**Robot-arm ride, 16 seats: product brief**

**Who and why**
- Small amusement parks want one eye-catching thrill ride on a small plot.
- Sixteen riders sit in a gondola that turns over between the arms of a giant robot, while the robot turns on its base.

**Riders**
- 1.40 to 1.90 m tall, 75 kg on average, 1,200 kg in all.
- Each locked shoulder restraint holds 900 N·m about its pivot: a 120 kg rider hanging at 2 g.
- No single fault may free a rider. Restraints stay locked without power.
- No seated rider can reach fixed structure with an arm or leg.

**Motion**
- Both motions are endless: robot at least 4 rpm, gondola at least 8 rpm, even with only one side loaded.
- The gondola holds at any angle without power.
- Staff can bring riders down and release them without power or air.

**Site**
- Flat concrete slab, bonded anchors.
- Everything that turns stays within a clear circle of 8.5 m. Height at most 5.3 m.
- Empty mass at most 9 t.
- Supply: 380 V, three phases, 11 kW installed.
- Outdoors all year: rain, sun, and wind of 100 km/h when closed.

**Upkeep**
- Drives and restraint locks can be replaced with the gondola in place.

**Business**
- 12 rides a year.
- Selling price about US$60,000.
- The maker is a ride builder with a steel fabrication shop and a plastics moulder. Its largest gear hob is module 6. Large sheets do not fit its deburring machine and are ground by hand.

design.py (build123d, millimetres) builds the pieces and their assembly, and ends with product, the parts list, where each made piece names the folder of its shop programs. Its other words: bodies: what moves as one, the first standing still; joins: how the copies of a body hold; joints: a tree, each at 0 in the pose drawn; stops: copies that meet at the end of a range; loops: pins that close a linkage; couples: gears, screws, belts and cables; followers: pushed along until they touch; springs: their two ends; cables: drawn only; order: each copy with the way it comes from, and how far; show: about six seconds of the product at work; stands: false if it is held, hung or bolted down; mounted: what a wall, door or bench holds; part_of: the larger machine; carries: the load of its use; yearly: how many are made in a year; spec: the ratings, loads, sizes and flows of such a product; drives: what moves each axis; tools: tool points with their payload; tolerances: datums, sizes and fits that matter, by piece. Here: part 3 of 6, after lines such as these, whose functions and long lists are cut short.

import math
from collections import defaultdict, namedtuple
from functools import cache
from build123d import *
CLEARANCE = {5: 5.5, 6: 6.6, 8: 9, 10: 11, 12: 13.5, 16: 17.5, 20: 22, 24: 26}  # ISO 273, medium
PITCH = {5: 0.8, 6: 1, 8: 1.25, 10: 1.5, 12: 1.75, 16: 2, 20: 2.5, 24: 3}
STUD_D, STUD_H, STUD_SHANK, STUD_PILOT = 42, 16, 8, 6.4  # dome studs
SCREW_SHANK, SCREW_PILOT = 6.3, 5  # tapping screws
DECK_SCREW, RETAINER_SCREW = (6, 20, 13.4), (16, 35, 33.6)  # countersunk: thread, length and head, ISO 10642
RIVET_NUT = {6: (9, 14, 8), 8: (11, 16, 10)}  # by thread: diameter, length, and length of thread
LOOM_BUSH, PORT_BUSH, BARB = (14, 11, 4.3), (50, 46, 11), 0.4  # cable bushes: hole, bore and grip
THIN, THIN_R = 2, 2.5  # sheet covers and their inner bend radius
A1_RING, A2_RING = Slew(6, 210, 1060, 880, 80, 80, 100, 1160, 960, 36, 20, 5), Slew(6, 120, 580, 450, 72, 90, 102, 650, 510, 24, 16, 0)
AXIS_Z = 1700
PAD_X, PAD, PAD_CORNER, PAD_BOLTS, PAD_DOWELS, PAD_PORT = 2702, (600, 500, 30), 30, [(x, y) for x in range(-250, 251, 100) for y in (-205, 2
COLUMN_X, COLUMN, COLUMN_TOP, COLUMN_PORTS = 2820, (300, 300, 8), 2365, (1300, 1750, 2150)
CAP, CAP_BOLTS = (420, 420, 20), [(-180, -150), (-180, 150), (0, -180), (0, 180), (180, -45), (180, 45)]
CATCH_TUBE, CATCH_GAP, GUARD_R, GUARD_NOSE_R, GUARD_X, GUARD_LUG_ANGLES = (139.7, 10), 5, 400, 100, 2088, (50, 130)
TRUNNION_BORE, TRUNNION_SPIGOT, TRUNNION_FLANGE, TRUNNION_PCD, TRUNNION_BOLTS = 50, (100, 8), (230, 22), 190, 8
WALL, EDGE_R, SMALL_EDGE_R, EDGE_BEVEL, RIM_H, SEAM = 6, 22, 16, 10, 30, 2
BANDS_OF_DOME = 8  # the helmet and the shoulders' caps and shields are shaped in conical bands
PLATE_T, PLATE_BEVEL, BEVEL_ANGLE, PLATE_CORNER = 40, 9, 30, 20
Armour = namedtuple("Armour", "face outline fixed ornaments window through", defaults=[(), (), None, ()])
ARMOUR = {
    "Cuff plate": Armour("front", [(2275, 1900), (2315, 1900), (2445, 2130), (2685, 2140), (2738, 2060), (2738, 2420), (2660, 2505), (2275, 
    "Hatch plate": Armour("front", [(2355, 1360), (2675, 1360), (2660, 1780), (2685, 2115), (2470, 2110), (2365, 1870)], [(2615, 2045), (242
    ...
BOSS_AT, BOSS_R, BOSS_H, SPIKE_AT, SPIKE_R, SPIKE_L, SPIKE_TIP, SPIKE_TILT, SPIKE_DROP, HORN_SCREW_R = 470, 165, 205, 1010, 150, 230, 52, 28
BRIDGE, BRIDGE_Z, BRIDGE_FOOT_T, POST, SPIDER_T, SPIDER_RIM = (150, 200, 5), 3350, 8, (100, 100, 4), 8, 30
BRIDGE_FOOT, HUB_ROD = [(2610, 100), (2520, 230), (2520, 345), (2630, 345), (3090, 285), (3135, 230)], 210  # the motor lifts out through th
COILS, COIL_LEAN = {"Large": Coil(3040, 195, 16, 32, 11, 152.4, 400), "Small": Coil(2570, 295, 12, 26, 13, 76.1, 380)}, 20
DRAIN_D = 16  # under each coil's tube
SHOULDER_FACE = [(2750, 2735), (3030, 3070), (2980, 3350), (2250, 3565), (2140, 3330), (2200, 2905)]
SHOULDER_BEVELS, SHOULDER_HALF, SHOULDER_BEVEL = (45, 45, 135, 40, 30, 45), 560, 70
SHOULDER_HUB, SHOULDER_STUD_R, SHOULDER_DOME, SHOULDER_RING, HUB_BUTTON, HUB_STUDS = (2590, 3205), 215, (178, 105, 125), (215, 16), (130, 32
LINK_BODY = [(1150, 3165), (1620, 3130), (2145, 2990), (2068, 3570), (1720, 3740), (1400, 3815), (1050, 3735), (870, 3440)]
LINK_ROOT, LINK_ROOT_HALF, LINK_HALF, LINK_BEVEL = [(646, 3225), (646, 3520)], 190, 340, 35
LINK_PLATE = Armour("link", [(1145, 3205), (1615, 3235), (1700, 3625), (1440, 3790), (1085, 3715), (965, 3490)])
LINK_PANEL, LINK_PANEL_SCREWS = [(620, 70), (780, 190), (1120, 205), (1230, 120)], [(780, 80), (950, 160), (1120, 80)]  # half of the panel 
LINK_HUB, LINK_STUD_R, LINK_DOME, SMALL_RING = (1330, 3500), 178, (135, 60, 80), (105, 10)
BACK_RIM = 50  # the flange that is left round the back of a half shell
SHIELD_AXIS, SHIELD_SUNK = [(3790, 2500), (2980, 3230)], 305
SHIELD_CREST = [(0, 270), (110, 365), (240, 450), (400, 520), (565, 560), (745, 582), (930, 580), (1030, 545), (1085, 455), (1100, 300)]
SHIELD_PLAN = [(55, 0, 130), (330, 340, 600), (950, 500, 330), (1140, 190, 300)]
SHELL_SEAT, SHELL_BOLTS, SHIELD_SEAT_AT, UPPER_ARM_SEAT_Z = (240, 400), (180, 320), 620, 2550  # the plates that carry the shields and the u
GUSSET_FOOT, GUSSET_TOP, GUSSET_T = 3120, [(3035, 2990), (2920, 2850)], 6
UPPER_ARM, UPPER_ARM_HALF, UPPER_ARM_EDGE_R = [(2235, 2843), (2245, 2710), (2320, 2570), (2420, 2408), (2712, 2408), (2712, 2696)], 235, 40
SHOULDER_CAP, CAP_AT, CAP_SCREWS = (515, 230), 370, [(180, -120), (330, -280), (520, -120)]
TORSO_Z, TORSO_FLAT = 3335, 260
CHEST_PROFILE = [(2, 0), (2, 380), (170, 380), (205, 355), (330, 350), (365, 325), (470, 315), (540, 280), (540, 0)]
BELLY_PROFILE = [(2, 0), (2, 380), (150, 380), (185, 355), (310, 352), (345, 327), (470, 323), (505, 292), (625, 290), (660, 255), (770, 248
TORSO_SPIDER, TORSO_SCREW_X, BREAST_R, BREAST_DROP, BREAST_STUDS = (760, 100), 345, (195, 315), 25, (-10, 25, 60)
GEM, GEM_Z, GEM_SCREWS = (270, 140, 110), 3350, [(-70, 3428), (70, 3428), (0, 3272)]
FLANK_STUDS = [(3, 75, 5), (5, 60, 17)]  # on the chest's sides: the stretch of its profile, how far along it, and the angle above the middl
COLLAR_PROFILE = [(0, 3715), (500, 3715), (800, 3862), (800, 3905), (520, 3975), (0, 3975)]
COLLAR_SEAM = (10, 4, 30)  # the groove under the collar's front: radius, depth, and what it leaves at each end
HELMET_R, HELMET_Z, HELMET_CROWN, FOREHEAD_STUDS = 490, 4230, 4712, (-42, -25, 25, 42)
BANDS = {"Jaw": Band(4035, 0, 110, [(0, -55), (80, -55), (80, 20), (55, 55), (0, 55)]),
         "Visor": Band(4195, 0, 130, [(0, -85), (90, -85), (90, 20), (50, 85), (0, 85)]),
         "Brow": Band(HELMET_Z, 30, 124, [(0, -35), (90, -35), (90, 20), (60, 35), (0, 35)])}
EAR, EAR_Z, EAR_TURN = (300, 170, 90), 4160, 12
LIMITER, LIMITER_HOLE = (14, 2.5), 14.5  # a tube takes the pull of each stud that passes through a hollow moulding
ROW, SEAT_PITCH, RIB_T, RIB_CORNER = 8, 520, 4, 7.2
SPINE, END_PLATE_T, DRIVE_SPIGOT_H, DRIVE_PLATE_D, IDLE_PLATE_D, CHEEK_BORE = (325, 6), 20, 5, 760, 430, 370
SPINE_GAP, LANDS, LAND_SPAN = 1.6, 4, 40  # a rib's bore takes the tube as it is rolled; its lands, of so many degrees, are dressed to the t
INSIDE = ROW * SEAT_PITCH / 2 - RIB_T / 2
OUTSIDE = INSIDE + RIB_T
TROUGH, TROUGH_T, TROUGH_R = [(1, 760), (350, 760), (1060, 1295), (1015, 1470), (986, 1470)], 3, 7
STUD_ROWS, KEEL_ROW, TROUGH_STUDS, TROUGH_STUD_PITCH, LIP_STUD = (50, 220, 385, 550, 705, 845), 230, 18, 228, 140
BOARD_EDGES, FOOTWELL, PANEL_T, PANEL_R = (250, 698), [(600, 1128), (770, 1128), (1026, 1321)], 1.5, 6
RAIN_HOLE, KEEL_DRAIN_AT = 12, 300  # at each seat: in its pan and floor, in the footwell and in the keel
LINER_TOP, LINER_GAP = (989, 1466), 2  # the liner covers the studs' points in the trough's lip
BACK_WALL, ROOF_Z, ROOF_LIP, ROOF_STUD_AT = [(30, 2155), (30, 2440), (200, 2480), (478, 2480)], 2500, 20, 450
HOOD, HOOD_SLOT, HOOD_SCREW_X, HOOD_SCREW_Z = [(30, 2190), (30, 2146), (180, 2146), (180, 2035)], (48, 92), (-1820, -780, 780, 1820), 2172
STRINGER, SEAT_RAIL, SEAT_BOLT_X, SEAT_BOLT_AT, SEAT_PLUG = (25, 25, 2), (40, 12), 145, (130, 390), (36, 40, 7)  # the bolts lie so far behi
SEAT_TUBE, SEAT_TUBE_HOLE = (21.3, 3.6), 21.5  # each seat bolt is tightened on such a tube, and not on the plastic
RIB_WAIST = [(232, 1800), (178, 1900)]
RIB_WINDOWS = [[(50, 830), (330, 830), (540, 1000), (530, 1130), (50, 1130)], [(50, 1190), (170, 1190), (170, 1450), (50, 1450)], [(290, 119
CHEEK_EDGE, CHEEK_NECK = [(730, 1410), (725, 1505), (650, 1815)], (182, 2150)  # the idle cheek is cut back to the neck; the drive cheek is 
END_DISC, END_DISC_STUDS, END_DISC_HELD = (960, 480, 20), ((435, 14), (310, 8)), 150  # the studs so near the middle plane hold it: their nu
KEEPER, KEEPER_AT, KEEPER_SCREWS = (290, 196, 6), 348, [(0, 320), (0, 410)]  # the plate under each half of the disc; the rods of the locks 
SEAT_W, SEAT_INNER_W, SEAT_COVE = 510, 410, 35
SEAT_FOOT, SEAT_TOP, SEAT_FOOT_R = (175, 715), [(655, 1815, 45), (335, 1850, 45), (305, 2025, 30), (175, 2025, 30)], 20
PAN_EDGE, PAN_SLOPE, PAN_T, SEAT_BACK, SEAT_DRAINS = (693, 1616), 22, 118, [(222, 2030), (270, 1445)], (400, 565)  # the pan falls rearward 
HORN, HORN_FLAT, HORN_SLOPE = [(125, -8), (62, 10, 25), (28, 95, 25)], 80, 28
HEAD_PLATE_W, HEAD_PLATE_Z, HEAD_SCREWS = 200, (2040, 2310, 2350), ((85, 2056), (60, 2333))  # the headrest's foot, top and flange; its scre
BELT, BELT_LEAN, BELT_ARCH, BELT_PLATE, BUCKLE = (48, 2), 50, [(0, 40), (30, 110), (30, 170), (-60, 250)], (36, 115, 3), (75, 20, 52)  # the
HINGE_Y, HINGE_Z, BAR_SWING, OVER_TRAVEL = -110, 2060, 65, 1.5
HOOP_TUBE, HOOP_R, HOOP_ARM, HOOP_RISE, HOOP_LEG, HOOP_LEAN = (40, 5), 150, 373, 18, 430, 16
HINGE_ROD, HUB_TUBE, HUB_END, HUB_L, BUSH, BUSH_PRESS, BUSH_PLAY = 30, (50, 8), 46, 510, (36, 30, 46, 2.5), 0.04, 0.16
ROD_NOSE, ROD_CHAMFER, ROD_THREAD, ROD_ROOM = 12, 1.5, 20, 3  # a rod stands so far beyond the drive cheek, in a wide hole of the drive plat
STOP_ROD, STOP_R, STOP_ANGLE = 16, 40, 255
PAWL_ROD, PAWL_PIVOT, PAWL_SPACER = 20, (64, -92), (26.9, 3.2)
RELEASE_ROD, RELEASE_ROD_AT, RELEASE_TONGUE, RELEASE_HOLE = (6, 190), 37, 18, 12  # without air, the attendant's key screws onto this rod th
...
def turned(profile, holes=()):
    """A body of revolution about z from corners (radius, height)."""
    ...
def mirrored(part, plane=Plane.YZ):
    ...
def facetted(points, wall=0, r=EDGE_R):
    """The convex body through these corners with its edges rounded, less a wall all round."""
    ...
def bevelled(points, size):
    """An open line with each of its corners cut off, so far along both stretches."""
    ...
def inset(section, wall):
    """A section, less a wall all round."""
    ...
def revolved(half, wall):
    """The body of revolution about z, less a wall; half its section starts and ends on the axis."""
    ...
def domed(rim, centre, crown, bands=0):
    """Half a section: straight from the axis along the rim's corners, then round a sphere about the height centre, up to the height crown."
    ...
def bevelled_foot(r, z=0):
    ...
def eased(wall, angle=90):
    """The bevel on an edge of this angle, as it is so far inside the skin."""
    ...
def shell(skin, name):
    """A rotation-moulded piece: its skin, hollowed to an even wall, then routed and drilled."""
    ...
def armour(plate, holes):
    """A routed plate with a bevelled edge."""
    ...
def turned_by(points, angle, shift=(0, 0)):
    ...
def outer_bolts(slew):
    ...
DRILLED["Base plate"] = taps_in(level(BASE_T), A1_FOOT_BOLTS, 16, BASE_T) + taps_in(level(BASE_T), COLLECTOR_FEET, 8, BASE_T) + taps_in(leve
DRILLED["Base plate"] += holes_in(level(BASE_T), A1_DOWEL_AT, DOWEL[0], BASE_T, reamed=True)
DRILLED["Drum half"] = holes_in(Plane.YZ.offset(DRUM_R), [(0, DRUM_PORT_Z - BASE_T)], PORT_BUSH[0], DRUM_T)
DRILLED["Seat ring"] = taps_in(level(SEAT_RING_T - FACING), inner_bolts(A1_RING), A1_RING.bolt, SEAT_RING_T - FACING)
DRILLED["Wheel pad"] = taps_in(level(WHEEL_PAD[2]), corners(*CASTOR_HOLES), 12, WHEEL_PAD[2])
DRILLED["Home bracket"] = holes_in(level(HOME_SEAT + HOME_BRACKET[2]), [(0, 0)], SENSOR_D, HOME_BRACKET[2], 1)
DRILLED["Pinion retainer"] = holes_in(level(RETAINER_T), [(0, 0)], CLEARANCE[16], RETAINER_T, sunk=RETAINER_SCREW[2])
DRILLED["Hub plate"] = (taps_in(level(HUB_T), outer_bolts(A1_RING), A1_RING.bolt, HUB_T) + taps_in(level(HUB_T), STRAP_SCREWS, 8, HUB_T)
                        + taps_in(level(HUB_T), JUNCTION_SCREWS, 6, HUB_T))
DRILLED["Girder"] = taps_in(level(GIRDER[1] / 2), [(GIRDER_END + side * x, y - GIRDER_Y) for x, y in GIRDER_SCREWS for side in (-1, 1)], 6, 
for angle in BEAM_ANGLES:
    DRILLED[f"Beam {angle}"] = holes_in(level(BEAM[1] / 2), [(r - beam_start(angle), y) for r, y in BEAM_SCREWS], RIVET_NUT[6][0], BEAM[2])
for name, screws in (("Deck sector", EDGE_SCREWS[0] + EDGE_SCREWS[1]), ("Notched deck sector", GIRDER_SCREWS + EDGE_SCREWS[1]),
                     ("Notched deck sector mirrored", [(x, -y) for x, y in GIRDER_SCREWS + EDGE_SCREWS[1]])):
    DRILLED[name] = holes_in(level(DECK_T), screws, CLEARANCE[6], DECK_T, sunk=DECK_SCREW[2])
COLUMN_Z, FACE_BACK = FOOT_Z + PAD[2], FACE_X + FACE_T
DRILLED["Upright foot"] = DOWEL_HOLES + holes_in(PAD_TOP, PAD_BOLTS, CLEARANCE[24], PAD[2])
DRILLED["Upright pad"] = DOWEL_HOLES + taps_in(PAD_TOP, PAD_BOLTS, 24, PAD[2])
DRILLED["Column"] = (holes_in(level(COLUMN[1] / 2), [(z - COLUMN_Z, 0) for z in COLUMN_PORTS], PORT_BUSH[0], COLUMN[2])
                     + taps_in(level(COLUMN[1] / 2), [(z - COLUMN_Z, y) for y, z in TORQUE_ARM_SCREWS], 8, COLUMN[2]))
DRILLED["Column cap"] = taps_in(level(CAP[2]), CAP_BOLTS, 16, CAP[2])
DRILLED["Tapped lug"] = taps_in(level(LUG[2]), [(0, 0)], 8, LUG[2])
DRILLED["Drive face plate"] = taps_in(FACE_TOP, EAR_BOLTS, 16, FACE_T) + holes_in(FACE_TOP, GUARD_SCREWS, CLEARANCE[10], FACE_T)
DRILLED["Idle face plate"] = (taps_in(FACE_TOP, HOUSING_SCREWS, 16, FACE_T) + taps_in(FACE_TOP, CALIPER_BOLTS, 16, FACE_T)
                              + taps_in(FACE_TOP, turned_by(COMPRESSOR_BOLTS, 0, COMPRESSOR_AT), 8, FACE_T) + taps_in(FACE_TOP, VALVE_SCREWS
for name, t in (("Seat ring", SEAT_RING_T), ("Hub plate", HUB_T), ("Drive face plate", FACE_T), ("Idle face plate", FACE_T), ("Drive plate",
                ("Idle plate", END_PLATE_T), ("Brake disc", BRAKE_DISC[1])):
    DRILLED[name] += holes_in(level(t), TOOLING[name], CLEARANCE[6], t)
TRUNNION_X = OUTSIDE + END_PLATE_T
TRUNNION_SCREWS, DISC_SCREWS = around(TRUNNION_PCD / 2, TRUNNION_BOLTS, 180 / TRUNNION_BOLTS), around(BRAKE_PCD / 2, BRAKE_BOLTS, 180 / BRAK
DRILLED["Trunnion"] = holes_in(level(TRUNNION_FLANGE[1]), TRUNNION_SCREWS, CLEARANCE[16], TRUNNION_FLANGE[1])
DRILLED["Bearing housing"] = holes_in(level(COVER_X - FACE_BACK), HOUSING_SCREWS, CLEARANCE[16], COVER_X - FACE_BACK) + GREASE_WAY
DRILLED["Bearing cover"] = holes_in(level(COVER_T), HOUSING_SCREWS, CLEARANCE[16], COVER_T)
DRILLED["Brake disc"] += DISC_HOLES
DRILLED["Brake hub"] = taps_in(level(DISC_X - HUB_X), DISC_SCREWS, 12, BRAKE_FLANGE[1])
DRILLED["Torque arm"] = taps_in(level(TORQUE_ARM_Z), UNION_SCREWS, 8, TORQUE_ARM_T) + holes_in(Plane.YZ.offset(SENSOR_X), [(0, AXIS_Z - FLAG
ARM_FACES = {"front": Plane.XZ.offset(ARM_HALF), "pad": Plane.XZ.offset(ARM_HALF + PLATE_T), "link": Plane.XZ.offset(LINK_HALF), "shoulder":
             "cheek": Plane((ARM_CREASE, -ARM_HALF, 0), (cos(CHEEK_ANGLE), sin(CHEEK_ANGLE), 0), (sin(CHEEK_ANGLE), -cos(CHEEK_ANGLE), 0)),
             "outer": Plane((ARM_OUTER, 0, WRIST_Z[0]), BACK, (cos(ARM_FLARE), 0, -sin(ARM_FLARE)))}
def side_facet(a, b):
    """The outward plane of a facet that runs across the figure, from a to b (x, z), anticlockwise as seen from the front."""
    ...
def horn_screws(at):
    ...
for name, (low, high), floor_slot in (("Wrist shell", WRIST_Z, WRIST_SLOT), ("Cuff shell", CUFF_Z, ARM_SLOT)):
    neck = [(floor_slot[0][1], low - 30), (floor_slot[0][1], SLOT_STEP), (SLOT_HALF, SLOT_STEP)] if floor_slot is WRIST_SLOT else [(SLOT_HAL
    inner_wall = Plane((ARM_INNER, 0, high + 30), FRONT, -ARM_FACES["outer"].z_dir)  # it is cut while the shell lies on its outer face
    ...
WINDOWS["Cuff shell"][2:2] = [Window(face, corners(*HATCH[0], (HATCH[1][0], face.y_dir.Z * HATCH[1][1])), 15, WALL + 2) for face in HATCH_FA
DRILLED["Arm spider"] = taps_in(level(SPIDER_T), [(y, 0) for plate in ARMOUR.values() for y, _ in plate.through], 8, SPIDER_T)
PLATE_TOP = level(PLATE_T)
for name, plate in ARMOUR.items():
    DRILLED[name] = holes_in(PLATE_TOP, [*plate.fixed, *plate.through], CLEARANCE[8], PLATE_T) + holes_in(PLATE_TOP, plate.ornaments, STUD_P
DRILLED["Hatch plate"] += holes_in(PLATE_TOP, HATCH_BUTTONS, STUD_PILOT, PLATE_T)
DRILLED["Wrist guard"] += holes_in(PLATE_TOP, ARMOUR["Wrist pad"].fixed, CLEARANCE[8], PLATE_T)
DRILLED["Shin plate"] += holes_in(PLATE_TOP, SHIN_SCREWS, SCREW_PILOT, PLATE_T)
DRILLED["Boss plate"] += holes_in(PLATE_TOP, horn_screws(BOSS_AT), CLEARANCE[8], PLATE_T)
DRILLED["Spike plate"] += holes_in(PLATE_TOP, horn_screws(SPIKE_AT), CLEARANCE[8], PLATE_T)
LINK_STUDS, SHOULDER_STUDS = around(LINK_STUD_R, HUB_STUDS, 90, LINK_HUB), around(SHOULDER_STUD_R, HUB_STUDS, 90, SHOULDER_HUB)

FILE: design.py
SHOULDER_PLATE = Armour("shoulder", shifted(SHOULDER_FACE, -PLATE_BEVEL, closed=True))
DRILLED["Shoulder plate"] = holes_in(PLATE_TOP, [*SHOULDER_STUDS, SHOULDER_HUB], CLEARANCE[8], PLATE_T)
DRILLED["Link plate"] = holes_in(PLATE_TOP, LINK_STUDS, CLEARANCE[8], PLATE_T) + holes_in(PLATE_TOP, [LINK_HUB], STUD_PILOT, PLATE_T)


@cache
def make_cuff_plate():
    return armour(ARMOUR["Cuff plate"], DRILLED["Cuff plate"])


@cache
def make_cuff_plate_mirrored():
    return mirrored(make_cuff_plate())


@cache
def make_hatch_plate():
    return armour(ARMOUR["Hatch plate"], DRILLED["Hatch plate"])


@cache
def make_hatch_plate_mirrored():
    return mirrored(make_hatch_plate())


@cache
def make_wrist_guard():
    return armour(ARMOUR["Wrist guard"], DRILLED["Wrist guard"])


@cache
def make_wrist_guard_mirrored():
    return mirrored(make_wrist_guard())


@cache
def make_wrist_pad():
    return armour(ARMOUR["Wrist pad"], DRILLED["Wrist pad"])


@cache
def make_wrist_pad_mirrored():
    return mirrored(make_wrist_pad())


@cache
def make_cheek_plate():
    return armour(ARMOUR["Cheek plate"], DRILLED["Cheek plate"])


@cache
def make_cheek_plate_mirrored():
    return mirrored(make_cheek_plate())


@cache
def make_shin_plate():
    return armour(ARMOUR["Shin plate"], DRILLED["Shin plate"])


@cache
def make_shin_plate_mirrored():
    return mirrored(make_shin_plate())


@cache
def make_wing_plate():
    return armour(ARMOUR["Wing plate"], DRILLED["Wing plate"])


@cache
def make_wing_plate_mirrored():
    return mirrored(make_wing_plate())


@cache
def make_crest_plate():
    return armour(ARMOUR["Crest plate"], DRILLED["Crest plate"])


@cache
def make_crest_plate_mirrored():
    return mirrored(make_crest_plate())


@cache
def make_boss_plate():
    return armour(ARMOUR["Boss plate"], DRILLED["Boss plate"])


@cache
def make_spike_plate():
    return armour(ARMOUR["Spike plate"], DRILLED["Spike plate"])


@cache
def make_crown_plate():
    return armour(ARMOUR["Crown plate"], DRILLED["Crown plate"])


@cache
def make_shoulder_plate():
    return armour(SHOULDER_PLATE, DRILLED["Shoulder plate"])


@cache
def make_shoulder_plate_mirrored():
    return mirrored(make_shoulder_plate())


@cache
def make_link_plate():
    return armour(LINK_PLATE, DRILLED["Link plate"])


@cache
def make_link_plate_mirrored():
    return mirrored(make_link_plate())


UNDERSIDE = Plane((0, 0, 0), OUT, DOWN)
DRILLED["Boss"] = DRILLED["Spike"] = nut_holes(UNDERSIDE, [(x, -y) for x, y in horn_screws(0)])


def boss_skin(wall):
    return revolved(domed([*bevelled_foot(BOSS_R), (BOSS_R, BOSS_H - BOSS_R)], BOSS_H - BOSS_R, BOSS_H), wall)


def spike_skin(wall):
    """A cone with a round point that leans upward from its base, where a rim blunts it."""
    slope = math.degrees(math.atan2(SPIKE_R - SPIKE_TIP, SPIKE_L))
    with BuildPart() as spike:
        with BuildSketch(Plane((0, 0, 0), OUT, (0, -cos(SPIKE_TILT), sin(SPIKE_TILT)))):
            with BuildLine():
                point = CenterArc((0, SPIKE_L), SPIKE_TIP - wall, slope, 90 - slope)
                foot = point @ 0 + Vector(sin(slope), -cos(slope)) * 2 * SPIKE_L
                Polyline(point @ 0, foot, (0, foot.Y), point @ 1)
            make_face()
        revolve(axis=Axis((0, 0, 0), (0, sin(SPIKE_TILT), cos(SPIKE_TILT))))
        rim = inset(outline(both_sides([(SPIKE_R, -SPIKE_R - SPIKE_DROP, SPIKE_R - 1), (SPIKE_R, SPIKE_L)])), wall)
        extrude(level(wall) * rim, 2 * SPIKE_L, mode=Mode.INTERSECT)
    return spike.part


@cache
def make_boss():
    return shell(boss_skin, "Boss")


@cache
def make_spike():
    return shell(spike_skin, "Spike")


SHOULDER_BODY = shifted(SHOULDER_FACE, tuple(-b for b in SHOULDER_BEVELS), closed=True)
SHOULDER_SIDE, SHOULDER_TOP = side_facet(*SHOULDER_BODY[1:3]), side_facet(*SHOULDER_BODY[2:4])
SPLIT_FACE = Plane((0, -SEAM, 0), IN, BACK)  # the back of a front half, seen from behind
NOTCH = BRIDGE[0] / 2 + 5 - SEAM
SHIELD_BASE = side_facet(*SHIELD_AXIS)
SEAT_OF_SHIELD = Plane(SHIELD_BASE.from_local_coords((SHIELD_SEAT_AT, 0, -SPIDER_T)), SHIELD_BASE.x_dir, SHIELD_BASE.z_dir)
SEAT_OF_UPPER_ARM = Plane((UPPER_ARM[-1][0], 0, UPPER_ARM_SEAT_Z), UP, OUT)


def back_opening(body):
    return Window(SPLIT_FACE, [(-x, z) for x, z in shifted(body, BACK_RIM, closed=True)], 15, WALL + 2)


def notch(x0, x1, z0, z1, depth=NOTCH):
    return Window(SPLIT_FACE, [(-x1, z0), (-x0, z0), (-x0, z1), (-x1, z1)], 11, depth)


BEAM_GAP = (BRIDGE_Z - BRIDGE[1] / 2 - 5, BRIDGE_Z + BRIDGE[1] / 2 + 5)
WINDOWS["Shoulder shell"] = [back_opening(SHOULDER_BODY), notch(2090, 2270, *BEAM_GAP), notch(COLUMN_X - BRIDGE[1] / 2 - 5, COLUMN_X + BRIDGE[1] / 2 + 5, 2670, 3000)]
DRILLED["Bare shoulder shell"] = holes_in(Plane.XZ.offset(SHOULDER_HALF), [*SHOULDER_STUDS, SHOULDER_HUB], CLEARANCE[8], WALL)
WINDOWS["Bare shoulder shell"] = WINDOWS["Shoulder shell"]
CAP_HOLES = holes_in(SHOULDER_TOP, [(s, -y) for s, y in CAP_SCREWS], CLEARANCE[8], WALL)
DRILLED["Shoulder shell"] = DRILLED["Bare shoulder shell"] + CAP_HOLES
DRILLED["Shoulder shield"] = nut_holes(SEAT_OF_SHIELD.offset(SPIDER_T).reverse(), corners(*SHELL_BOLTS))
DRILLED["Upper arm"] = nut_holes(SEAT_OF_UPPER_ARM, corners(*SHELL_BOLTS))
DRILLED["Shoulder cap"] = nut_holes(UNDERSIDE, [(s - CAP_AT, y) for s, y in CAP_SCREWS])


def shoulder_skin(wall):
    sections = (SHOULDER_BODY, SEAM), (SHOULDER_BODY, SHOULDER_HALF - SHOULDER_BEVEL), (shifted(SHOULDER_FACE, -EDGE_R, closed=True), SHOULDER_HALF)
    return facetted([(x, -y, z) for section, y in sections for x, z in section], wall)


@cache
def make_shoulder_shell():
    return shell(shoulder_skin, "Shoulder shell")


@cache
def make_shoulder_shell_mirrored():
    return mirrored(shell(shoulder_skin, "Bare shoulder shell"), Plane.XZ)


def upper_arm_skin(wall):
    return facetted([(x, side * UPPER_ARM_HALF, z) for x, z in UPPER_ARM for side in (-1, 1)], wall, UPPER_ARM_EDGE_R)


@cache
def make_upper_arm():
    return shell(upper_arm_skin, "Upper arm")

def shield_skin(wall):
    """A slice off a spindle with a blunt rim, cut to lie beside the shoulder."""
    base, crest = SHIELD_BASE, shifted(SHIELD_CREST, -wall)
    spine = base.offset(-SHIELD_SUNK)
    with BuildPart() as rim:
        extrude(base.offset(wall) * inset(outline(both_sides(SHIELD_PLAN, 1)), wall), 2 * SHIELD_SUNK)
        chamfer(rim.faces().sort_by(Axis(base.origin, base.z_dir))[0].edges(), eased(wall))
    with BuildPart() as shield:
        revolve(Plane(spine.origin, spine.x_dir, spine.y_dir) * outline([(crest[0][0], 0), *crest, (crest[-1][0], 0)]), Axis(spine.origin, spine.x_dir))
        add(rim.part, mode=Mode.INTERSECT)
        split(bisect_by=SHOULDER_SIDE.offset(SEAM + wall))
    return shield.part


def cap_skin(wall):
    """A low dome on top of the shoulder."""
    r, h = SHOULDER_CAP
    sphere = (r ** 2 + (h - RIM_H) ** 2) / (2 * (h - RIM_H))
    return revolved(domed([*bevelled_foot(r), (r, RIM_H)], h - sphere, h - 3, BANDS_OF_DOME - 2), wall)


@cache
def make_shoulder_shield():
    return shell(shield_skin, "Shoulder shield")


@cache
def make_shoulder_cap():
    return shell(cap_skin, "Shoulder cap")


LINK_BACK = [LINK_ROOT[0], *LINK_BODY[:-1], LINK_ROOT[1]]
WINDOWS["Link shell"] = [back_opening([LINK_BACK[0], *LINK_BACK[3:]]), notch(620, 900, *BEAM_GAP), notch(2000, 2140, *BEAM_GAP)]
LINK_UNDERSIDE = side_facet(LINK_ROOT[0], LINK_BODY[2])
PANEL_HOLES = holes_in(LINK_UNDERSIDE, LINK_PANEL_SCREWS, CLEARANCE[6], WALL)
WINDOWS["Bare link shell"], DRILLED["Bare link shell"] = WINDOWS["Link shell"], holes_in(ARM_FACES["link"], LINK_STUDS, CLEARANCE[8], WALL)
DRILLED["Link shell"] = DRILLED["Bare link shell"] + PANEL_HOLES
DRILLED["Link panel"] = holes_in(PLATE_TOP, LINK_PANEL_SCREWS, SCREW_PILOT, PLATE_T)


def link_skin(wall):
    sections = (LINK_BODY, SEAM), (LINK_BODY, LINK_HALF - 2 * LINK_BEVEL), (shifted(LINK_BODY, LINK_BEVEL, closed=True), LINK_HALF), (LINK_ROOT, SEAM), (LINK_ROOT, LINK_ROOT_HALF)
    return facetted([(x, -y, z) for section, y in sections for x, z in section], wall)


@cache
def make_link_shell():
    return shell(link_skin, "Link shell")


@cache
def make_link_shell_mirrored():
    return mirrored(shell(link_skin, "Bare link shell"), Plane.XZ)


@cache
def make_link_panel():
    return armour(Armour("link", both_sides(LINK_PANEL, 1)), DRILLED["Link panel"])


def dome_skin(size, wall):
    """A round boss: its foot radius, the radius of its flat top, and its height."""
    foot, top, h = size
    return revolved(outline([(0, 0), *bevelled_foot(foot), (foot, h * 0.35), (top + (foot - top) * 0.85, h * 0.62), (top + (foot - top) * 0.5, h * 0.86), (top, h), (0, h)]), wall)


def shoulder_dome_skin(wall):
    return dome_skin(SHOULDER_DOME, wall)


def link_dome_skin(wall):
    return dome_skin(LINK_DOME, wall)


for name, size in (("Shoulder dome", SHOULDER_DOME), ("Link dome", LINK_DOME)):
    DRILLED[name] = limiter_holes(level(size[2]), [(0, 0)], size[2])


@cache
def make_shoulder_dome():
    return shell(shoulder_dome_skin, "Shoulder dome")


@cache
def make_link_dome():
    return shell(link_dome_skin, "Link dome")


def ring_profile(size):
    (d, t), bore = size, CLEARANCE[8]
    return [(bore / 2, 0), (d / 2, 0), (d / 2, t / 2), (d / 2 - t / 2, t), (bore / 2, t)]


@cache
def make_hub_ring():
    return turned(ring_profile(SHOULDER_RING))


@cache
def make_small_ring():
    return turned(ring_profile(SMALL_RING))


BUTTON_PROFILE = [(0, 0), (HUB_BUTTON[0] / 2, 0), (HUB_BUTTON[0] / 2, 10), (HUB_BUTTON[0] / 4, HUB_BUTTON[1], 40), (0, HUB_BUTTON[1])]
BUTTON_THREAD, BUTTON_HOLE = 16, 20  # depths


@cache
def make_hub_button():
    with BuildPart() as button:
        add(turned(BUTTON_PROFILE))
        Cylinder(STUD_SHANK / 2, BUTTON_THREAD, align=BOTTOM, mode=Mode.SUBTRACT)
        Cylinder((STUD_SHANK - PITCH[STUD_SHANK]) / 2, BUTTON_HOLE, align=BOTTOM, mode=Mode.SUBTRACT)
    return button.part


def torso_skin(profile, wall):
    """Half the trunk, toward the front: a ribbed profile swept round a section with a flat top and bottom."""
    section = outline(shifted(bevelled(profile[::-1], EDGE_BEVEL), wall))
    with BuildPart() as trunk:
        for side in (-1, 1):
            revolve(Plane((side * TORSO_FLAT, 0, TORSO_Z), FRONT, IN) * section, Axis((side * TORSO_FLAT, 0, TORSO_Z), (0, side, 0)), 180)
        for side in (-1, 1):
            extrude(Plane((0, 0, TORSO_Z), FRONT, (side, 0, 0)) * section, TORSO_FLAT, both=True)
    return trunk.part


def chest_skin(wall):
    return torso_skin(CHEST_PROFILE, wall)


def belly_skin(wall):
    return torso_skin(BELLY_PROFILE, wall)


def pilot_in(a, b, distance, place):
    """The hole for a stud in a stretch of a profile, whose outside is on the left; place says where a point of the profile lies."""
    at, below = (Vector(place(*along(a, b, distance, left))) for left in (0, -1))
    return Drill(at, below - at, STUD_PILOT, WALL)


FLANK_PILOTS = [pilot_in(*CHEST_PROFILE[k:k + 2], distance, lambda y, r: (side * (TORSO_FLAT + r * cos(angle)), -y, TORSO_Z + r * sin(angle))) for k, distance, angle in FLANK_STUDS for side in (-1, 1)]
TORSO_R, CHEST_Y, BELLY_Y = CHEST_PROFILE[1][1], CHEST_PROFILE[-1][0], BELLY_PROFILE[-1][0]
CHEST_FACE = Plane.XZ.offset(CHEST_Y)
BREAST_STUD_AT = both_sides([(0, TORSO_Z + sum(BREAST_R) / 2), (TORSO_FLAT * 0.75, TORSO_Z + sum(BREAST_R) / 2), *[polar(sum(BREAST_R) / 2, a, (TORSO_FLAT, TORSO_Z)) for a in BREAST_STUDS[::-1]]])
BREAST_FIXED = [(x, z) for x, z in BREAST_STUD_AT if x == 0 or z < TORSO_Z]
BREAST_ORNAMENTS = [p for p in BREAST_STUD_AT if p not in BREAST_FIXED]
TORSO_SCREWS = [(x, BRIDGE_Z) for x in (-TORSO_SCREW_X, TORSO_SCREW_X)]
WINDOWS["Chest shell"] = WINDOWS["Belly shell"] = [
    Window(SPLIT_FACE, corners(2 * (TORSO_FLAT + TORSO_R - BACK_RIM), 2 * (TORSO_R - BACK_RIM), (0, TORSO_Z)), TORSO_R - BACK_RIM - 10, WALL + 2),
    notch(530, 665, *BEAM_GAP), notch(-665, -530, *BEAM_GAP), notch(-55, 55, TORSO_Z + TORSO_R - 75, TORSO_Z + TORSO_R + 20, POST[0] / 2 + 5 - SEAM)]
DRILLED["Chest shell"] = holes_in(CHEST_FACE, TORSO_SCREWS + GEM_SCREWS, CLEARANCE[8], WALL) + nut_holes(CHEST_FACE, BREAST_FIXED) + FLANK_PILOTS
DRILLED["Belly shell"] = holes_in(Plane.XZ.offset(BELLY_Y), TORSO_SCREWS, CLEARANCE[8], WALL)
DRILLED["Breastplate"] = holes_in(PLATE_TOP, BREAST_FIXED, CLEARANCE[8], PLATE_T) + holes_in(PLATE_TOP, BREAST_ORNAMENTS, STUD_PILOT, PLATE_T)
DRILLED["Gem"] = nut_holes(UNDERSIDE, [(x, GEM_Z - z) for x, z in GEM_SCREWS])


@cache
def make_chest_shell():
    return shell(chest_skin, "Chest shell")


@cache
def make_belly_shell():
    return shell(belly_skin, "Belly shell")


@cache
def make_breastplate():
    """The studded arch over the chest."""
    def arch(r):
        end, top = polar(r, -BREAST_DROP, (TORSO_FLAT, TORSO_Z)), TORSO_Z + r
        corner = (TORSO_FLAT + r, top, r - 1), (TORSO_FLAT + r, end[1])
        return [(-x, *rest) for x, *rest in corner[::-1]] + list(corner)
    return armour(Armour("chest", arch(BREAST_R[0]) + arch(BREAST_R[1])[::-1]), DRILLED["Breastplate"])


def gem_skin(wall):
    w, h, t = GEM
    girdle = both_sides([(w / 2, -h), (w, 0), (w / 2, h)])
    return facetted([(x * scale, y * scale, z) for scale, z in ((1, 0), (1, t / 3), (0.45, t)) for x, y in girdle], wall, SMALL_EDGE_R)


@cache
def make_gem():
    return shell(gem_skin, "Gem")


def post_hole(plane):
    return Window(plane, corners(POST[0] + 1, POST[1] + 1), box_corner(POST[2]) + 0.5, WALL + 2)


COLLAR_Z, HELMET_FOOT = COLLAR_PROFILE[0][1], COLLAR_PROFILE[-1][1]
WINDOWS["Collar"] = [post_hole(UNDERSIDE.offset(-COLLAR_Z)), post_hole(level(HELMET_FOOT))]
WINDOWS["Helmet"] = [post_hole(UNDERSIDE.offset(-HELMET_FOOT))]


def collar_skin(wall):
    (r, depth, end), (root, rim) = COLLAR_SEAM, COLLAR_PROFILE[1:3]
    d, z = along(root, rim, math.dist(root, rim) / 2, depth - r)
    seam = Plane((0, -d, z), (0, root[0] - rim[0], rim[1] - root[1]), OUT)
    with BuildPart() as collar:
        with BuildSketch(seam):
            SlotCenterToCenter(math.dist(root, rim) - 2 * end, 2 * (r + wall))
            split(bisect_by=Plane.XZ)
        groove = revolve(axis=Axis(seam.origin, seam.x_dir), mode=Mode.PRIVATE)
        add(revolved(outline(bevelled(COLLAR_PROFILE, EDGE_BEVEL)), wall))
        add(groove, mode=Mode.SUBTRACT)
    return collar.part


@cache
def make_collar():
    return shell(collar_skin, "Collar")


def helmet_skin(wall):
    return revolved(domed([*bevelled_foot(HELMET_R, HELMET_FOOT), (HELMET_R, HELMET_Z)], HELMET_Z, HELMET_CROWN, BANDS_OF_DOME), wall)


def band_place(band):
    return Plane((0, 0, band.z), (0, -cos(band.tilt), sin(band.tilt)), (0, sin(band.tilt), cos(band.tilt)))


def band_studs(band):
    """The planes on which a band's studs bear, about the helmet's axis."""
    r = HELMET_R + band.profile[1][0]
    return [Plane(polar(r, a), z_dir=polar(1, a)) for a in (-0.4 * band.span, 0.4 * band.span)]


def band_skin(band, wall):
    """A band that lies round the front of the helmet."""
    ring_corners = [(HELMET_R + r, z) for r, z in band.profile]
    section = inset(outline(bevelled([ring_corners[-1], *ring_corners, ring_corners[0]], EDGE_BEVEL)[1:-1]), wall)
    with BuildPart() as curved:
        revolve(Rot(0, 0, -band.span / 2) * Plane.XZ.location * section, Axis.Z, band.span)
        for side in (-1, 1):
            split(bisect_by=Plane((0, 0, 0), z_dir=polar(1, side * (band.span / 2 - 90))).offset(wall + 1))
        chamfer([e for f in curved.faces().filter_by(GeomType.PLANE).filter_by(Plane.XY, reverse=True) for e in f.edges()], eased(wall) - 2)
    return curved.part


def jaw_skin(wall):
    return band_skin(BANDS["Jaw"], wall)


def visor_skin(wall):
    return band_skin(BANDS["Visor"], wall)


def brow_skin(wall):
    return band_skin(BANDS["Brow"], wall)


EAR_PLACES = [Plane((*polar(HELMET_R, a), EAR_Z), polar(1, a + 90), polar(1, a)) for a in (EAR_TURN, 180 - EAR_TURN)]
EAR_STUDS = [(0, -EAR[1] / 6), (0, EAR[1] / 6)]
DRILLED["Ear pod"] = limiter_holes(level(EAR[2]), EAR_STUDS, EAR[2])
FOREHEAD = [polar(HELMET_R, k * math.degrees(math.asin((HELMET_CROWN - HELMET_Z) / HELMET_R)) / BANDS_OF_DOME, (0, HELMET_Z)) for k in (2, 1)]  # the dome's second band
FOREHEAD_PILOTS = [pilot_in(*FOREHEAD, math.dist(*FOREHEAD) / 2, lambda r, z: (*polar(r, angle - 90), z)) for angle in FOREHEAD_STUDS]
DRILLED["Helmet"] = holes_in(level(HELMET_CROWN), [(0, 0)], CLEARANCE[8], WALL) + [h for place in EAR_PLACES for h in nut_holes(place, EAR_STUDS)] + FOREHEAD_PILOTS
for name, band in BANDS.items():
    DRILLED[name] = [h for plane in band_studs(band) for h in limiter_holes(plane, [(0, 0)], band.profile[1][0])]
    DRILLED["Helmet"] += [h for plane in band_studs(band) for h in nut_holes(Plane(band_place(band).location * plane.location).offset(-band.profile[1][0]), [(0, 0)])]


def ear_skin(wall):
    w, h, t = EAR
    return facetted([(x, y, z) for less, z in ((0, 0), (0, t / 2), (t / 2, t)) for x, y in corners(w - less, h - less)], wall, SMALL_EDGE_R)


@cache
def make_helmet():
    return shell(helmet_skin, "Helmet")


@cache
def make_jaw():
    return shell(jaw_skin, "Jaw")


@cache
def make_visor():
    return shell(visor_skin, "Visor")


@cache
def make_brow():
    return shell(brow_skin, "Brow")


@cache
def make_ear_pod():
    return shell(ear_skin, "Ear pod")


@cache
def make_limiter_74():
    return round_tube(*LIMITER, LINK_DOME[2] - WALL)


@cache
def make_limiter_84():
    return round_tube(*LIMITER, EAR[2] - WALL)


@cache
def make_limiter_119():
    return round_tube(*LIMITER, SHOULDER_DOME[2] - WALL)


def coil_radius(size):
    return (size.tube + size.wire + 0.2) / 2


def coil(size):
    """An ornamental spring, wound from rod to lie on its guide tube."""
    with BuildPart() as spring:
        with BuildLine():
            helix = Helix(size.pitch, size.pitch * size.turns, coil_radius(size))
        with BuildSketch(Plane(helix @ 0, z_dir=BACK)):
            Circle(size.wire / 2)
        sweep(is_frenet=True)
    return spring.part


@cache
def make_large_coil():
    return coil(COILS["Large"])


@cache
def make_small_coil():
    return coil(COILS["Small"])


@cache
def make_large_coil_tube():
    return round_tube(COILS["Large"].tube, THIN, COILS["Large"].tube_l, mitres=(-COIL_LEAN, 0))


@cache
def make_small_coil_tube():
    return round_tube(COILS["Small"].tube, THIN, COILS["Small"].tube_l, mitres=(-COIL_LEAN, 0))


# ---------------------------------------------------------------- the bridge, which carries the figure
BRIDGE_BASE, BRIDGE_HALF, BRIDGE_TOP = COLUMN_TOP + CAP[2] + BRIDGE_FOOT_T, COLUMN_X + BRIDGE[1] / 2, BRIDGE_Z + BRIDGE[1] / 2
# Each spider: the face of the shell that it lies behind, and where its own middle lies
SPIDERS = {"Shoulder": (SHOULDER_HALF, SHOULDER_HUB), "Link": (LINK_HALF, LINK_HUB), "Chest": (CHEST_Y, (0, BRIDGE_Z)), "Belly": (BELLY_Y, (0, BRIDGE_Z))}
SPIDER_TOP = level(SPIDER_T)
DRILLED["Shoulder spider"] = taps_in(SPIDER_TOP, [*around(SHOULDER_STUD_R, HUB_STUDS, 90), (0, 0)], 8, SPIDER_T)
DRILLED["Link spider"] = taps_in(SPIDER_TOP, around(LINK_STUD_R, HUB_STUDS, 90), 8, SPIDER_T)
DRILLED["Torso spider"] = taps_in(SPIDER_TOP, [(x, 0) for x, z in TORSO_SCREWS], 8, SPIDER_T)
DRILLED["Neck cap"] = taps_in(SPIDER_TOP, [(0, 0)], 8, SPIDER_T)


@cache
def make_bridge_foot():
    with BuildPart() as foot:
        with BuildSketch():
            add(outline([(x - COLUMN_X, y) for x, y in both_sides(BRIDGE_FOOT, 1)], PAD_CORNER))
            punch(CAP_BOLTS, CLEARANCE[16])
            punch(both_sides([(size.x + DRAIN_D - COLUMN_X, size.y) for size in COILS.values()], 1), DRAIN_D)
        extrude(amount=BRIDGE_FOOT_T)
    return foot.part


@cache
def make_bridge_leg():
    return box_tube(BRIDGE, BRIDGE_Z - BRIDGE[1] / 2 - BRIDGE_BASE)


@cache
def make_bridge_beam():
    return box_tube(BRIDGE, 2 * BRIDGE_HALF)


def stub(name):
    return box_tube(POST, SPIDERS[name][0] - WALL - SPIDER_T - BRIDGE[0] / 2)


@cache
def make_shoulder_stub():
    return stub("Shoulder")


@cache
def make_link_stub():
    return stub("Link")


@cache
def make_chest_stub():
    return stub("Chest")


@cache
def make_belly_stub():
    return stub("Belly")


@cache
def make_neck_post():
    return box_tube(POST, HELMET_CROWN - WALL - SPIDER_T - BRIDGE_TOP)


@cache
def make_shield_gusset():
    """Drawn in x and z; it stands between the leg and the foot, and carries the shield's seat."""
    ends = [SEAT_OF_SHIELD.from_local_coords((side * SHELL_SEAT[0] / 2, 0)) for side in (-1, 1)]
    with BuildPart() as gusset:
        extrude(outline([(BRIDGE_HALF, BRIDGE_BASE), (GUSSET_FOOT, BRIDGE_BASE), *[(p.X, p.Z) for p in ends], *GUSSET_TOP], 4), GUSSET_T / 2, both=True)
    return gusset.part


@cache
def make_shell_seat():
    return flat((*SHELL_SEAT, SPIDER_T), cut=[(corners(*SHELL_BOLTS), CLEARANCE[10])], corner=PAD_CORNER)


def spider(name, r):
    return disc(2 * (r + SPIDER_RIM), 0, SPIDER_T, DRILLED[name])


@cache
def make_shoulder_spider():
    return spider("Shoulder spider", SHOULDER_STUD_R)


@cache
def make_link_spider():
    return spider("Link spider", LINK_STUD_R)


@cache
def make_torso_spider():
    return flat((*TORSO_SPIDER, SPIDER_T), DRILLED["Torso spider"])


@cache
def make_neck_cap():
    return flat((*POST[:2], SPIDER_T), DRILLED["Neck cap"], corner=box_corner(POST[2]))


# ---------------------------------------------------------------- gondola
SECTION = Plane((0, 0, 0), FRONT, IN)
LOCK = Plane((0, HINGE_Y, HINGE_Z), BACK, OUT)
SEAT_X, RIB_X = [SEAT_PITCH * (k + 0.5 - ROW / 2) for k in range(ROW)], [SEAT_PITCH * (k - ROW / 2) for k in range(1, ROW)]
BAY = SEAT_PITCH - RIB_T


def lock_point(u, v):
    """Where a point of the lock lies in the section."""
    return -HINGE_Y - u, HINGE_Z + v


def section_plane(a, b, distance=0):
    """The face of a sheet that runs from a to b in the section, seen from its right; x runs along the gondola."""
    (d, z), way = along(a, b, distance), (Vector(b[:2]) - Vector(a[:2])).normalized()
    return Plane((0, -d, z), OUT, (0, -way.Y, -way.X))


def under_pan(d, depth):
    """The point of the section that lies so far from the middle plane, and so deep under the seats' pans."""
    return d, PAN_EDGE[1] - (PAN_EDGE[0] - d) * tan(PAN_SLOPE) - depth / cos(PAN_SLOPE)


def in_section(plane, back, up=0):
    return tuple(SECTION.to_local_coords(plane.from_local_coords((0, back, up))))[:2]


PAN = Plane((0, -PAN_EDGE[0], PAN_EDGE[1]), OUT, (0, sin(PAN_SLOPE), cos(PAN_SLOPE)))  # y runs rearward from its edge
SEAT_FLOOR, RAIL_TOP = PAN.offset(-PAN_T), PAN.offset(-PAN_T - PANEL_T)
FOOTBOARD = [*[under_pan(d, PAN_T + PANEL_T) for d in BOARD_EDGES], *FOOTWELL]
STUD_X = [TROUGH_STUD_PITCH * (k + 0.5 - TROUGH_STUDS / 2) for k in range(TROUGH_STUDS)]
STUD_LINES = [section_plane(*TROUGH[:2], KEEL_ROW), *[section_plane(*TROUGH[1:3], s) for s in STUD_ROWS]]
STRINGER_LINES = [STUD_LINES[k] for k in (0, 2, 5)]
TROUGH_SCREWS = [h for line in STRINGER_LINES for h in holes_in(line, [(x, 0) for x in STUD_X], CLEARANCE[8], TROUGH_T)]
TROUGH_ORNAMENTS = [h for line in STUD_LINES if line not in STRINGER_LINES for h in holes_in(line, [(x, 0) for x in STUD_X], STUD_PILOT, TROUGH_T)]
TROUGH_ORNAMENTS += holes_in(section_plane(*TROUGH[2:4], LIP_STUD), [(x, 0) for x in SEAT_X], STUD_PILOT, TROUGH_T)
ROOF_STUDS = holes_in(level(ROOF_Z), [(x, side * ROOF_STUD_AT) for x in SEAT_X for side in (-1, 1)], STUD_PILOT, PANEL_T)
HOOD_Z, HOOD_FRONT = HOOD[1][1], HOOD[-1][0] + PANEL_T
FRONT_BOLTS, REAR_BOLTS = ([(side * SEAT_BOLT_X, back) for side in (-1, 1)] for back in SEAT_BOLT_AT)


def head_screws(d, t, out=0, seats=(0,)):
    """The holes for the headrests' screws: those in the hood, and those in the wall."""
    return [holes_in(Plane.XZ.offset(face + out), [(seat + side * x, z) for seat in seats for side in (-1, 1)], d, t) for face, (x, z) in zip((HOOD_FRONT, BACK_WALL[0][0]), HEAD_SCREWS)]


HOOD_HEAD_PILOTS, WALL_HEAD_PILOTS = head_screws(SCREW_PILOT, PANEL_T, seats=SEAT_X)
HEAD_PLATE_HOLES = sum(head_screws(CLEARANCE[6], THIN, THIN), [])
HOOD_SCREWS, WALL_PILOTS = (holes_in(Plane.XZ.offset(HOOD[0][0] + out), [(x, HOOD_SCREW_Z) for x in HOOD_SCREW_X], d, PANEL_T) for out, d in ((PANEL_T, CLEARANCE[6]), (0, SCREW_PILOT)))
DRILLED["Stringer"] = holes_in(level(STRINGER[1] / 2), [(INSIDE + x, 0) for x in STUD_X], STUD_PILOT, STRINGER[2])
DRILLED["Seat rail"] = taps_in(level(SEAT_RAIL[1]), [(x + side * SEAT_BOLT_X, 0) for x in SEAT_X for side in (-1, 1)], 12, SEAT_RAIL[1])
DRILLED["Spine"] = [Drill(Vector(OUTSIDE + FEED_X, *polar(SPINE[0] / 2, a)), Vector(0, *polar(-1, a)), PORT_BUSH[0], SPINE[1] + 2) for a in (90 - FEED_ANGLE, 90 + FEED_ANGLE)]
STOP_AT, STRUT_TOP = polar(STOP_R, STOP_ANGLE), polar(STRUT_CRANK, STRUT_ANGLE)
RODS = {"Hinge rod": (HINGE_ROD, (0, 0)), "Pawl rod": (PAWL_ROD, PAWL_PIVOT), "Stop rod": (STOP_ROD, STOP_AT)}
ROD_AXES = {name: both_sides([(lock_point(*at)[0], lock_point(*at)[1] - AXIS_Z)]) for name, (d, at) in RODS.items()}  # of both rows, from the gondola's axis
ROD_ENDS = sum(ROD_AXES.values(), [])
for name in RODS:
    DRILLED[name] = holes_in(Plane.YZ.reverse(), [(0, 0)], DECK_SCREW[0], ROD_THREAD + 4, PITCH[DECK_SCREW[0]], thread=ROD_THREAD)  # it also takes the puller
LOOM_HOLES = both_sides([lock_point(u, LOOM_V) for u in (LOCK_SWITCH_AT, HOSE_AT)])

DISC_STUDS = [p for r, count in END_DISC_STUDS for p in around(r, count, 180 / count)[:count // 2]]  # of the upper half
DISC_FIXED, DISC_ORNAMENTS = ([p for p in DISC_STUDS if (abs(p[0]) < END_DISC_HELD) == holds] for holds in (True, False))
DRILLED["Idle cheek"] = [h for size, points in ((8, DISC_FIXED), (6, KEEPER_SCREWS)) for half in (0, 180)
                         for h in holes_in(level(RIB_T), turned_by(turned_by(points, half), 0, (0, AXIS_Z)), RIVET_NUT[size][0], RIB_T)]
DRILLED["Keeper plate"] = holes_in(level(KEEPER[2]), turned_by(ROD_ENDS + KEEPER_SCREWS, 0, (0, -KEEPER_AT)), CLEARANCE[6], KEEPER[2], sunk=DECK_SCREW[2])
DRILLED["Drive plate"] += taps_in(level(END_PLATE_T), outer_bolts(A2_RING), A2_RING.bolt, END_PLATE_T)
DRILLED["Idle plate"] += taps_in(level(END_PLATE_T), TRUNNION_SCREWS, 16, END_PLATE_T)
DRILLED["End disc half"] = holes_in(level(END_DISC[2]), DISC_ORNAMENTS, STUD_PILOT, END_DISC[2]) + holes_in(level(END_DISC[2]), DISC_FIXED, CLEARANCE[8], END_DISC[2])
WALL_BACK = shifted(BACK_WALL, PANEL_T)
ROOF_HALF = BACK_WALL[-1][0] + PANEL_T + 0.1


@cache
def make_spine():
    return round_tube(*SPINE, 2 * OUTSIDE, DRILLED["Spine"])


@cache
def make_drive_plate():
    noses = [(ROD_AXES[name], d + ROD_ROOM) for name, (d, at) in RODS.items()]
    return faced(disc(DRIVE_PLATE_D, 0, END_PLATE_T + DRIVE_SPIGOT_H, DRILLED["Drive plate"], noses), "Drive plate")


@cache
def make_idle_plate():
    return disc(IDLE_PLATE_D, TRUNNION_SPIGOT[0], END_PLATE_T, DRILLED["Idle plate"])


@cache
def make_catch_tube():
    """Stands free in the face plate, and would carry the gondola if the slewing ring failed."""
    return round_tube(*CATCH_TUBE, FACE_BACK + 2 - TRUNNION_X - DRIVE_SPIGOT_H)


def rod_holes():
    for d, at in RODS.values():
        punch(both_sides([lock_point(*at)]), d + 0.3)
    punch(both_sides([lock_point(*STRUT_FOOT)]), PIVOT_THREAD[0] - PITCH[PIVOT_THREAD[0]])  # a pin through here locates the strut's boss while it is welded


@cache
def make_rib():
    inner, hood = shifted(TROUGH, TROUGH_T), RIB_WAIST[-1][0]
    edge = [*inner[1:3], along(*inner[3:1:-1], 1), LINER_TOP, (*FOOTBOARD[-1], PANEL_T / 3), *FOOTBOARD[-2:0:-1], under_pan(RIB_WAIST[0][0], PAN_T + PANEL_T), *RIB_WAIST,
            (hood, HOOD_Z), (WALL_BACK[0][0], HOOD_Z), *WALL_BACK[1:], (WALL_BACK[-1][0], ROOF_Z - PANEL_T)]
    notches = [(SEAT_RAIL, in_section(RAIL_TOP, back), PAN_SLOPE) for back in SEAT_BOLT_AT]
    for line in STRINGER_LINES:
        seat = SECTION.to_local_coords(line.offset(-TROUGH_T).origin)
        notches.append((STRINGER, (seat.X, seat.Y), math.degrees(math.atan2(-line.z_dir.Y, -line.z_dir.Z))))
    land = arc_strip(SPINE[0] / 2 + 0.1, SPINE[0] / 2 + 2 * SPINE_GAP, LAND_SPAN)
    with BuildPart() as rib:
        with BuildSketch():
            add(outline(both_sides(edge), RIB_CORNER))
            for side in (-1, 1):
                for window in RIB_WINDOWS:
                    add(outline([(side * d, z) for d, z in window], PAD_CORNER), mode=Mode.SUBTRACT)
                for (w, h, *_), (d, z), turn in notches:
                    with Locations((side * d, z)):
                        Rectangle(w + 0.4, 2 * h, rotation=side * turn, mode=Mode.SUBTRACT)
            punch([(0, AXIS_Z)], SPINE[0] + 2 * SPINE_GAP)
            with Locations((0, AXIS_Z)), PolarLocations(0, LANDS):
                add(land)
            punch(LOOM_HOLES, LOOM_D)
            rod_holes()
        extrude(amount=RIB_T)
    return rib.part


def cheek(name, upper):
    edge = [*TROUGH[1:], *CHEEK_EDGE, *upper, (ROOF_HALF, ROOF_Z)]
    with BuildPart() as plate:
        with BuildSketch():
            add(outline(both_sides(edge), RIB_CORNER))
            punch([(0, AXIS_Z)], CHEEK_BORE)
            for side in (-1, 1):
                with Locations([(side * d, z) for d, z in [in_section(RAIL_TOP, back, -SEAT_RAIL[1] / 2) for back in SEAT_BOLT_AT]]):
                    Rectangle(SEAT_RAIL[0] + 0.4, SEAT_RAIL[1] + 0.4, rotation=side * PAN_SLOPE, mode=Mode.SUBTRACT)
            rod_holes()
        extrude(amount=RIB_T)
        drill(DRILLED[name])
    return plate.part


@cache
def make_drive_cheek():
    return cheek("Drive cheek", [(ROOF_HALF, CHEEK_NECK[1])])


@cache
def make_idle_cheek():
    return cheek("Idle cheek", [CHEEK_NECK, *BACK_WALL[:2], (ROOF_HALF, ROOF_Z - ROOF_LIP)])


@cache
def make_keeper_plate():
    return flat(KEEPER, DRILLED["Keeper plate"], [(turned_by(DISC_FIXED, 0, (0, -KEEPER_AT)), CLEARANCE[8])], 10)


@cache
def make_end_disc_half():
    """The halves come off sideways, and free the rods of the locks."""
    d, bore, t = END_DISC
    with BuildPart() as half:
        with BuildSketch():
            Circle(d / 2)
            punch([(0, 0)], bore)
            split(bisect_by=Plane((0, SEAM / 2, 0), z_dir=BACK))
        extrude(amount=t)
        drill(DRILLED["End disc half"])
    return half.part


@cache
def make_stringer():
    return box_tube(STRINGER, 2 * INSIDE, DRILLED["Stringer"])


@cache
def make_seat_rail():
    with BuildPart() as rail:
        Box(2 * OUTSIDE - 1, *SEAT_RAIL, align=BOTTOM)
        drill(DRILLED["Seat rail"])
    return rail.part


def long_panel(path, t, r, holes=()):
    """A folded sheet that runs from cheek to cheek."""
    with BuildPart() as panel:
        extrude(SECTION * folded(path, t, r), INSIDE, both=True)
        drill(holes)
    return panel.part


@cache
def make_trough():
    return long_panel(TROUGH, TROUGH_T, TROUGH_R, TROUGH_SCREWS + TROUGH_ORNAMENTS + holes_in(section_plane(*TROUGH[:2], KEEL_DRAIN_AT), [(x, 0) for x in SEAT_X], RAIN_HOLE, TROUGH_T))


@cache
def make_footboard():
    bolts = holes_in(SEAT_FLOOR, [(x + dx, back) for x in SEAT_X for dx, back in FRONT_BOLTS + REAR_BOLTS], CLEARANCE[12], PANEL_T)
    drains = holes_in(section_plane(*FOOTWELL[1::-1], math.dist(*FOOTWELL[:2]) / 2).offset(PANEL_T), [(x, 0) for x in SEAT_X], RAIN_HOLE, PANEL_T)
    return long_panel(FOOTBOARD, PANEL_T, PANEL_R, bolts + drains)


LINER_H = math.dist(FOOTBOARD[-1], LINER_TOP) - LINER_GAP


@cache
def make_lip_liner():
    return flat((2 * INSIDE, LINER_H, PANEL_T), corner=1)


@cache
def make_back_wall():
    return long_panel(BACK_WALL, PANEL_T, PANEL_R, WALL_PILOTS + WALL_HEAD_PILOTS)


@cache
def make_roof():
    return long_panel(both_sides([(ROOF_HALF, ROOF_Z - ROOF_LIP), (ROOF_HALF, ROOF_Z)]), PANEL_T, PANEL_R, ROOF_STUDS)


@cache
def make_lock_hood():
    w, back = HOOD_SLOT
    keyholes = holes_in(level(HOOD_Z + PANEL_T), [(x, HINGE_Y + RELEASE_ROD_AT) for x in SEAT_X], RELEASE_HOLE, PANEL_T)
    with BuildPart() as hood:
        add(long_panel(HOOD, PANEL_T, PANEL_R, HOOD_SCREWS + HOOD_HEAD_PILOTS + keyholes))
        with BuildSketch(level(HOOD_Z + PANEL_T)):
            with Locations([(x + side * HOOP_R, -back - HOOD[-1][0] / 2) for x in SEAT_X for side in (-1, 1)]):
                SlotOverall(HOOD[-1][0], w, rotation=90)
        extrude(amount=HOOD[-1][1] - HOOD_Z - PANEL_T, mode=Mode.SUBTRACT)
    return hood.part


# ---------------------------------------------------------------- seats and shoulder bars
SEAT_SIDE = [*[(*under_pan(d, PAN_T), SEAT_FOOT_R) for d in SEAT_FOOT], *SEAT_TOP]
SEAT_MOUTH = Plane(PAN.origin, OUT, -PAN.y_dir)  # square to the pan, at its edge
SEAT_ACCESS = holes_in(PAN, FRONT_BOLTS, SEAT_PLUG[0], WALL)
DRILLED["Seat"] = (SEAT_ACCESS + holes_in(PAN, REAR_BOLTS, SEAT_TUBE_HOLE, WALL) + holes_in(PAN, [(0, SEAT_DRAINS[0])], RAIN_HOLE, WALL)
                   + [h._replace(along=-h.along) for h in holes_in(SEAT_FLOOR, FRONT_BOLTS + REAR_BOLTS, SEAT_TUBE_HOLE, WALL) + holes_in(SEAT_FLOOR, [(0, SEAT_DRAINS[1])], RAIN_HOLE, WALL)])


def seat_skin(wall):
    """A block with a bucket between two bolsters, and a horn that rises between the rider's legs."""
    half, mouth = SEAT_INNER_W / 2 + wall, SEAT_MOUTH.offset(2 * SEAT_COVE)
    with BuildPart() as horn:
        extrude(mouth * inset(outline(both_sides([(HORN[0][0], -SEAT_COVE), *HORN])), wall), -SEAT_W)
        split(bisect_by=Plane(SEAT_MOUTH.location * Plane((0, HORN[-1][1], -HORN_FLAT), OUT, (0, -cos(HORN_SLOPE), sin(HORN_SLOPE))).location).offset(wall))
    with BuildPart() as bucket:
        extrude(mouth * outline(both_sides([(half, -wall), (half, 2 * SEAT_W)])), -2 * SEAT_W)
        split(bisect_by=section_plane(*SEAT_BACK[::-1]).offset(-wall))
        open_faces = [bucket.faces().sort_by(Axis((0, 0, 0), way))[-1] for way in (mouth.y_dir, mouth.z_dir)]
        fillet([e for e in bucket.edges() if not any(e in f.edges() for f in open_faces)], SEAT_COVE + wall)
        add(horn.part, mode=Mode.SUBTRACT)
    with BuildPart() as seat:
        extrude(SECTION * inset(outline(SEAT_SIDE), wall), SEAT_W / 2 - wall, both=True)
        chamfer(seat.faces().filter_by(Axis.X).edges(), eased(wall))
        add(bucket.part, mode=Mode.SUBTRACT)
        chamfer(seat.edges(Select.NEW), eased(wall, 90 - PAN_SLOPE / 4))
    return seat.part


@cache
def make_seat():
    return shell(seat_skin, "Seat")


@cache
def make_seat_limiter():
    return round_tube(*SEAT_TUBE, WALL)


@cache
def make_seat_spacer():
    return round_tube(*SEAT_TUBE, PAN_T)


@cache
def make_lap_belt():
    """Drawn on the pan, between the rear bolts, which hold its end plates."""
    (w, t), edge = BELT, SEAT_BOLT_X + BELT_PLATE[0] / 2
    ahead = BELT_PLATE[1] / 2 - BELT_PLATE[0] / 2
    arch = Plane((0, -ahead - 10, 0), OUT, (0, -cos(BELT_LEAN), -sin(BELT_LEAN)))
    with BuildPart() as belt:
        extrude(arch * folded(both_sides([(edge, -w), *[(edge + out, up) for out, up in BELT_ARCH]]), t, w / 2), w / 2, both=True)
        with Locations(arch.location * Pos(0, BELT_ARCH[-1][1])):
            Box(*BUCKLE)
        split(bisect_by=Plane.XY)
        for side in (-1, 1):
            with Locations((side * SEAT_BOLT_X, -ahead)):
                add(flat(BELT_PLATE, cut=[([(0, ahead)], CLEARANCE[12])]))
    return belt.part


@cache
def make_head_plate():
    """Stands on the hood's front, and leans on the wall."""
    (foot, top, flange), wall = HEAD_PLATE_Z, BACK_WALL[0][0]
    with BuildPart() as plate:
        extrude(SECTION * folded([(wall, flange), (wall, top), (HOOD_FRONT, top), (HOOD_FRONT, foot)], THIN, THIN_R), HEAD_PLATE_W / 2, both=True)
        drill(HEAD_PLATE_HOLES)
    return plate.part
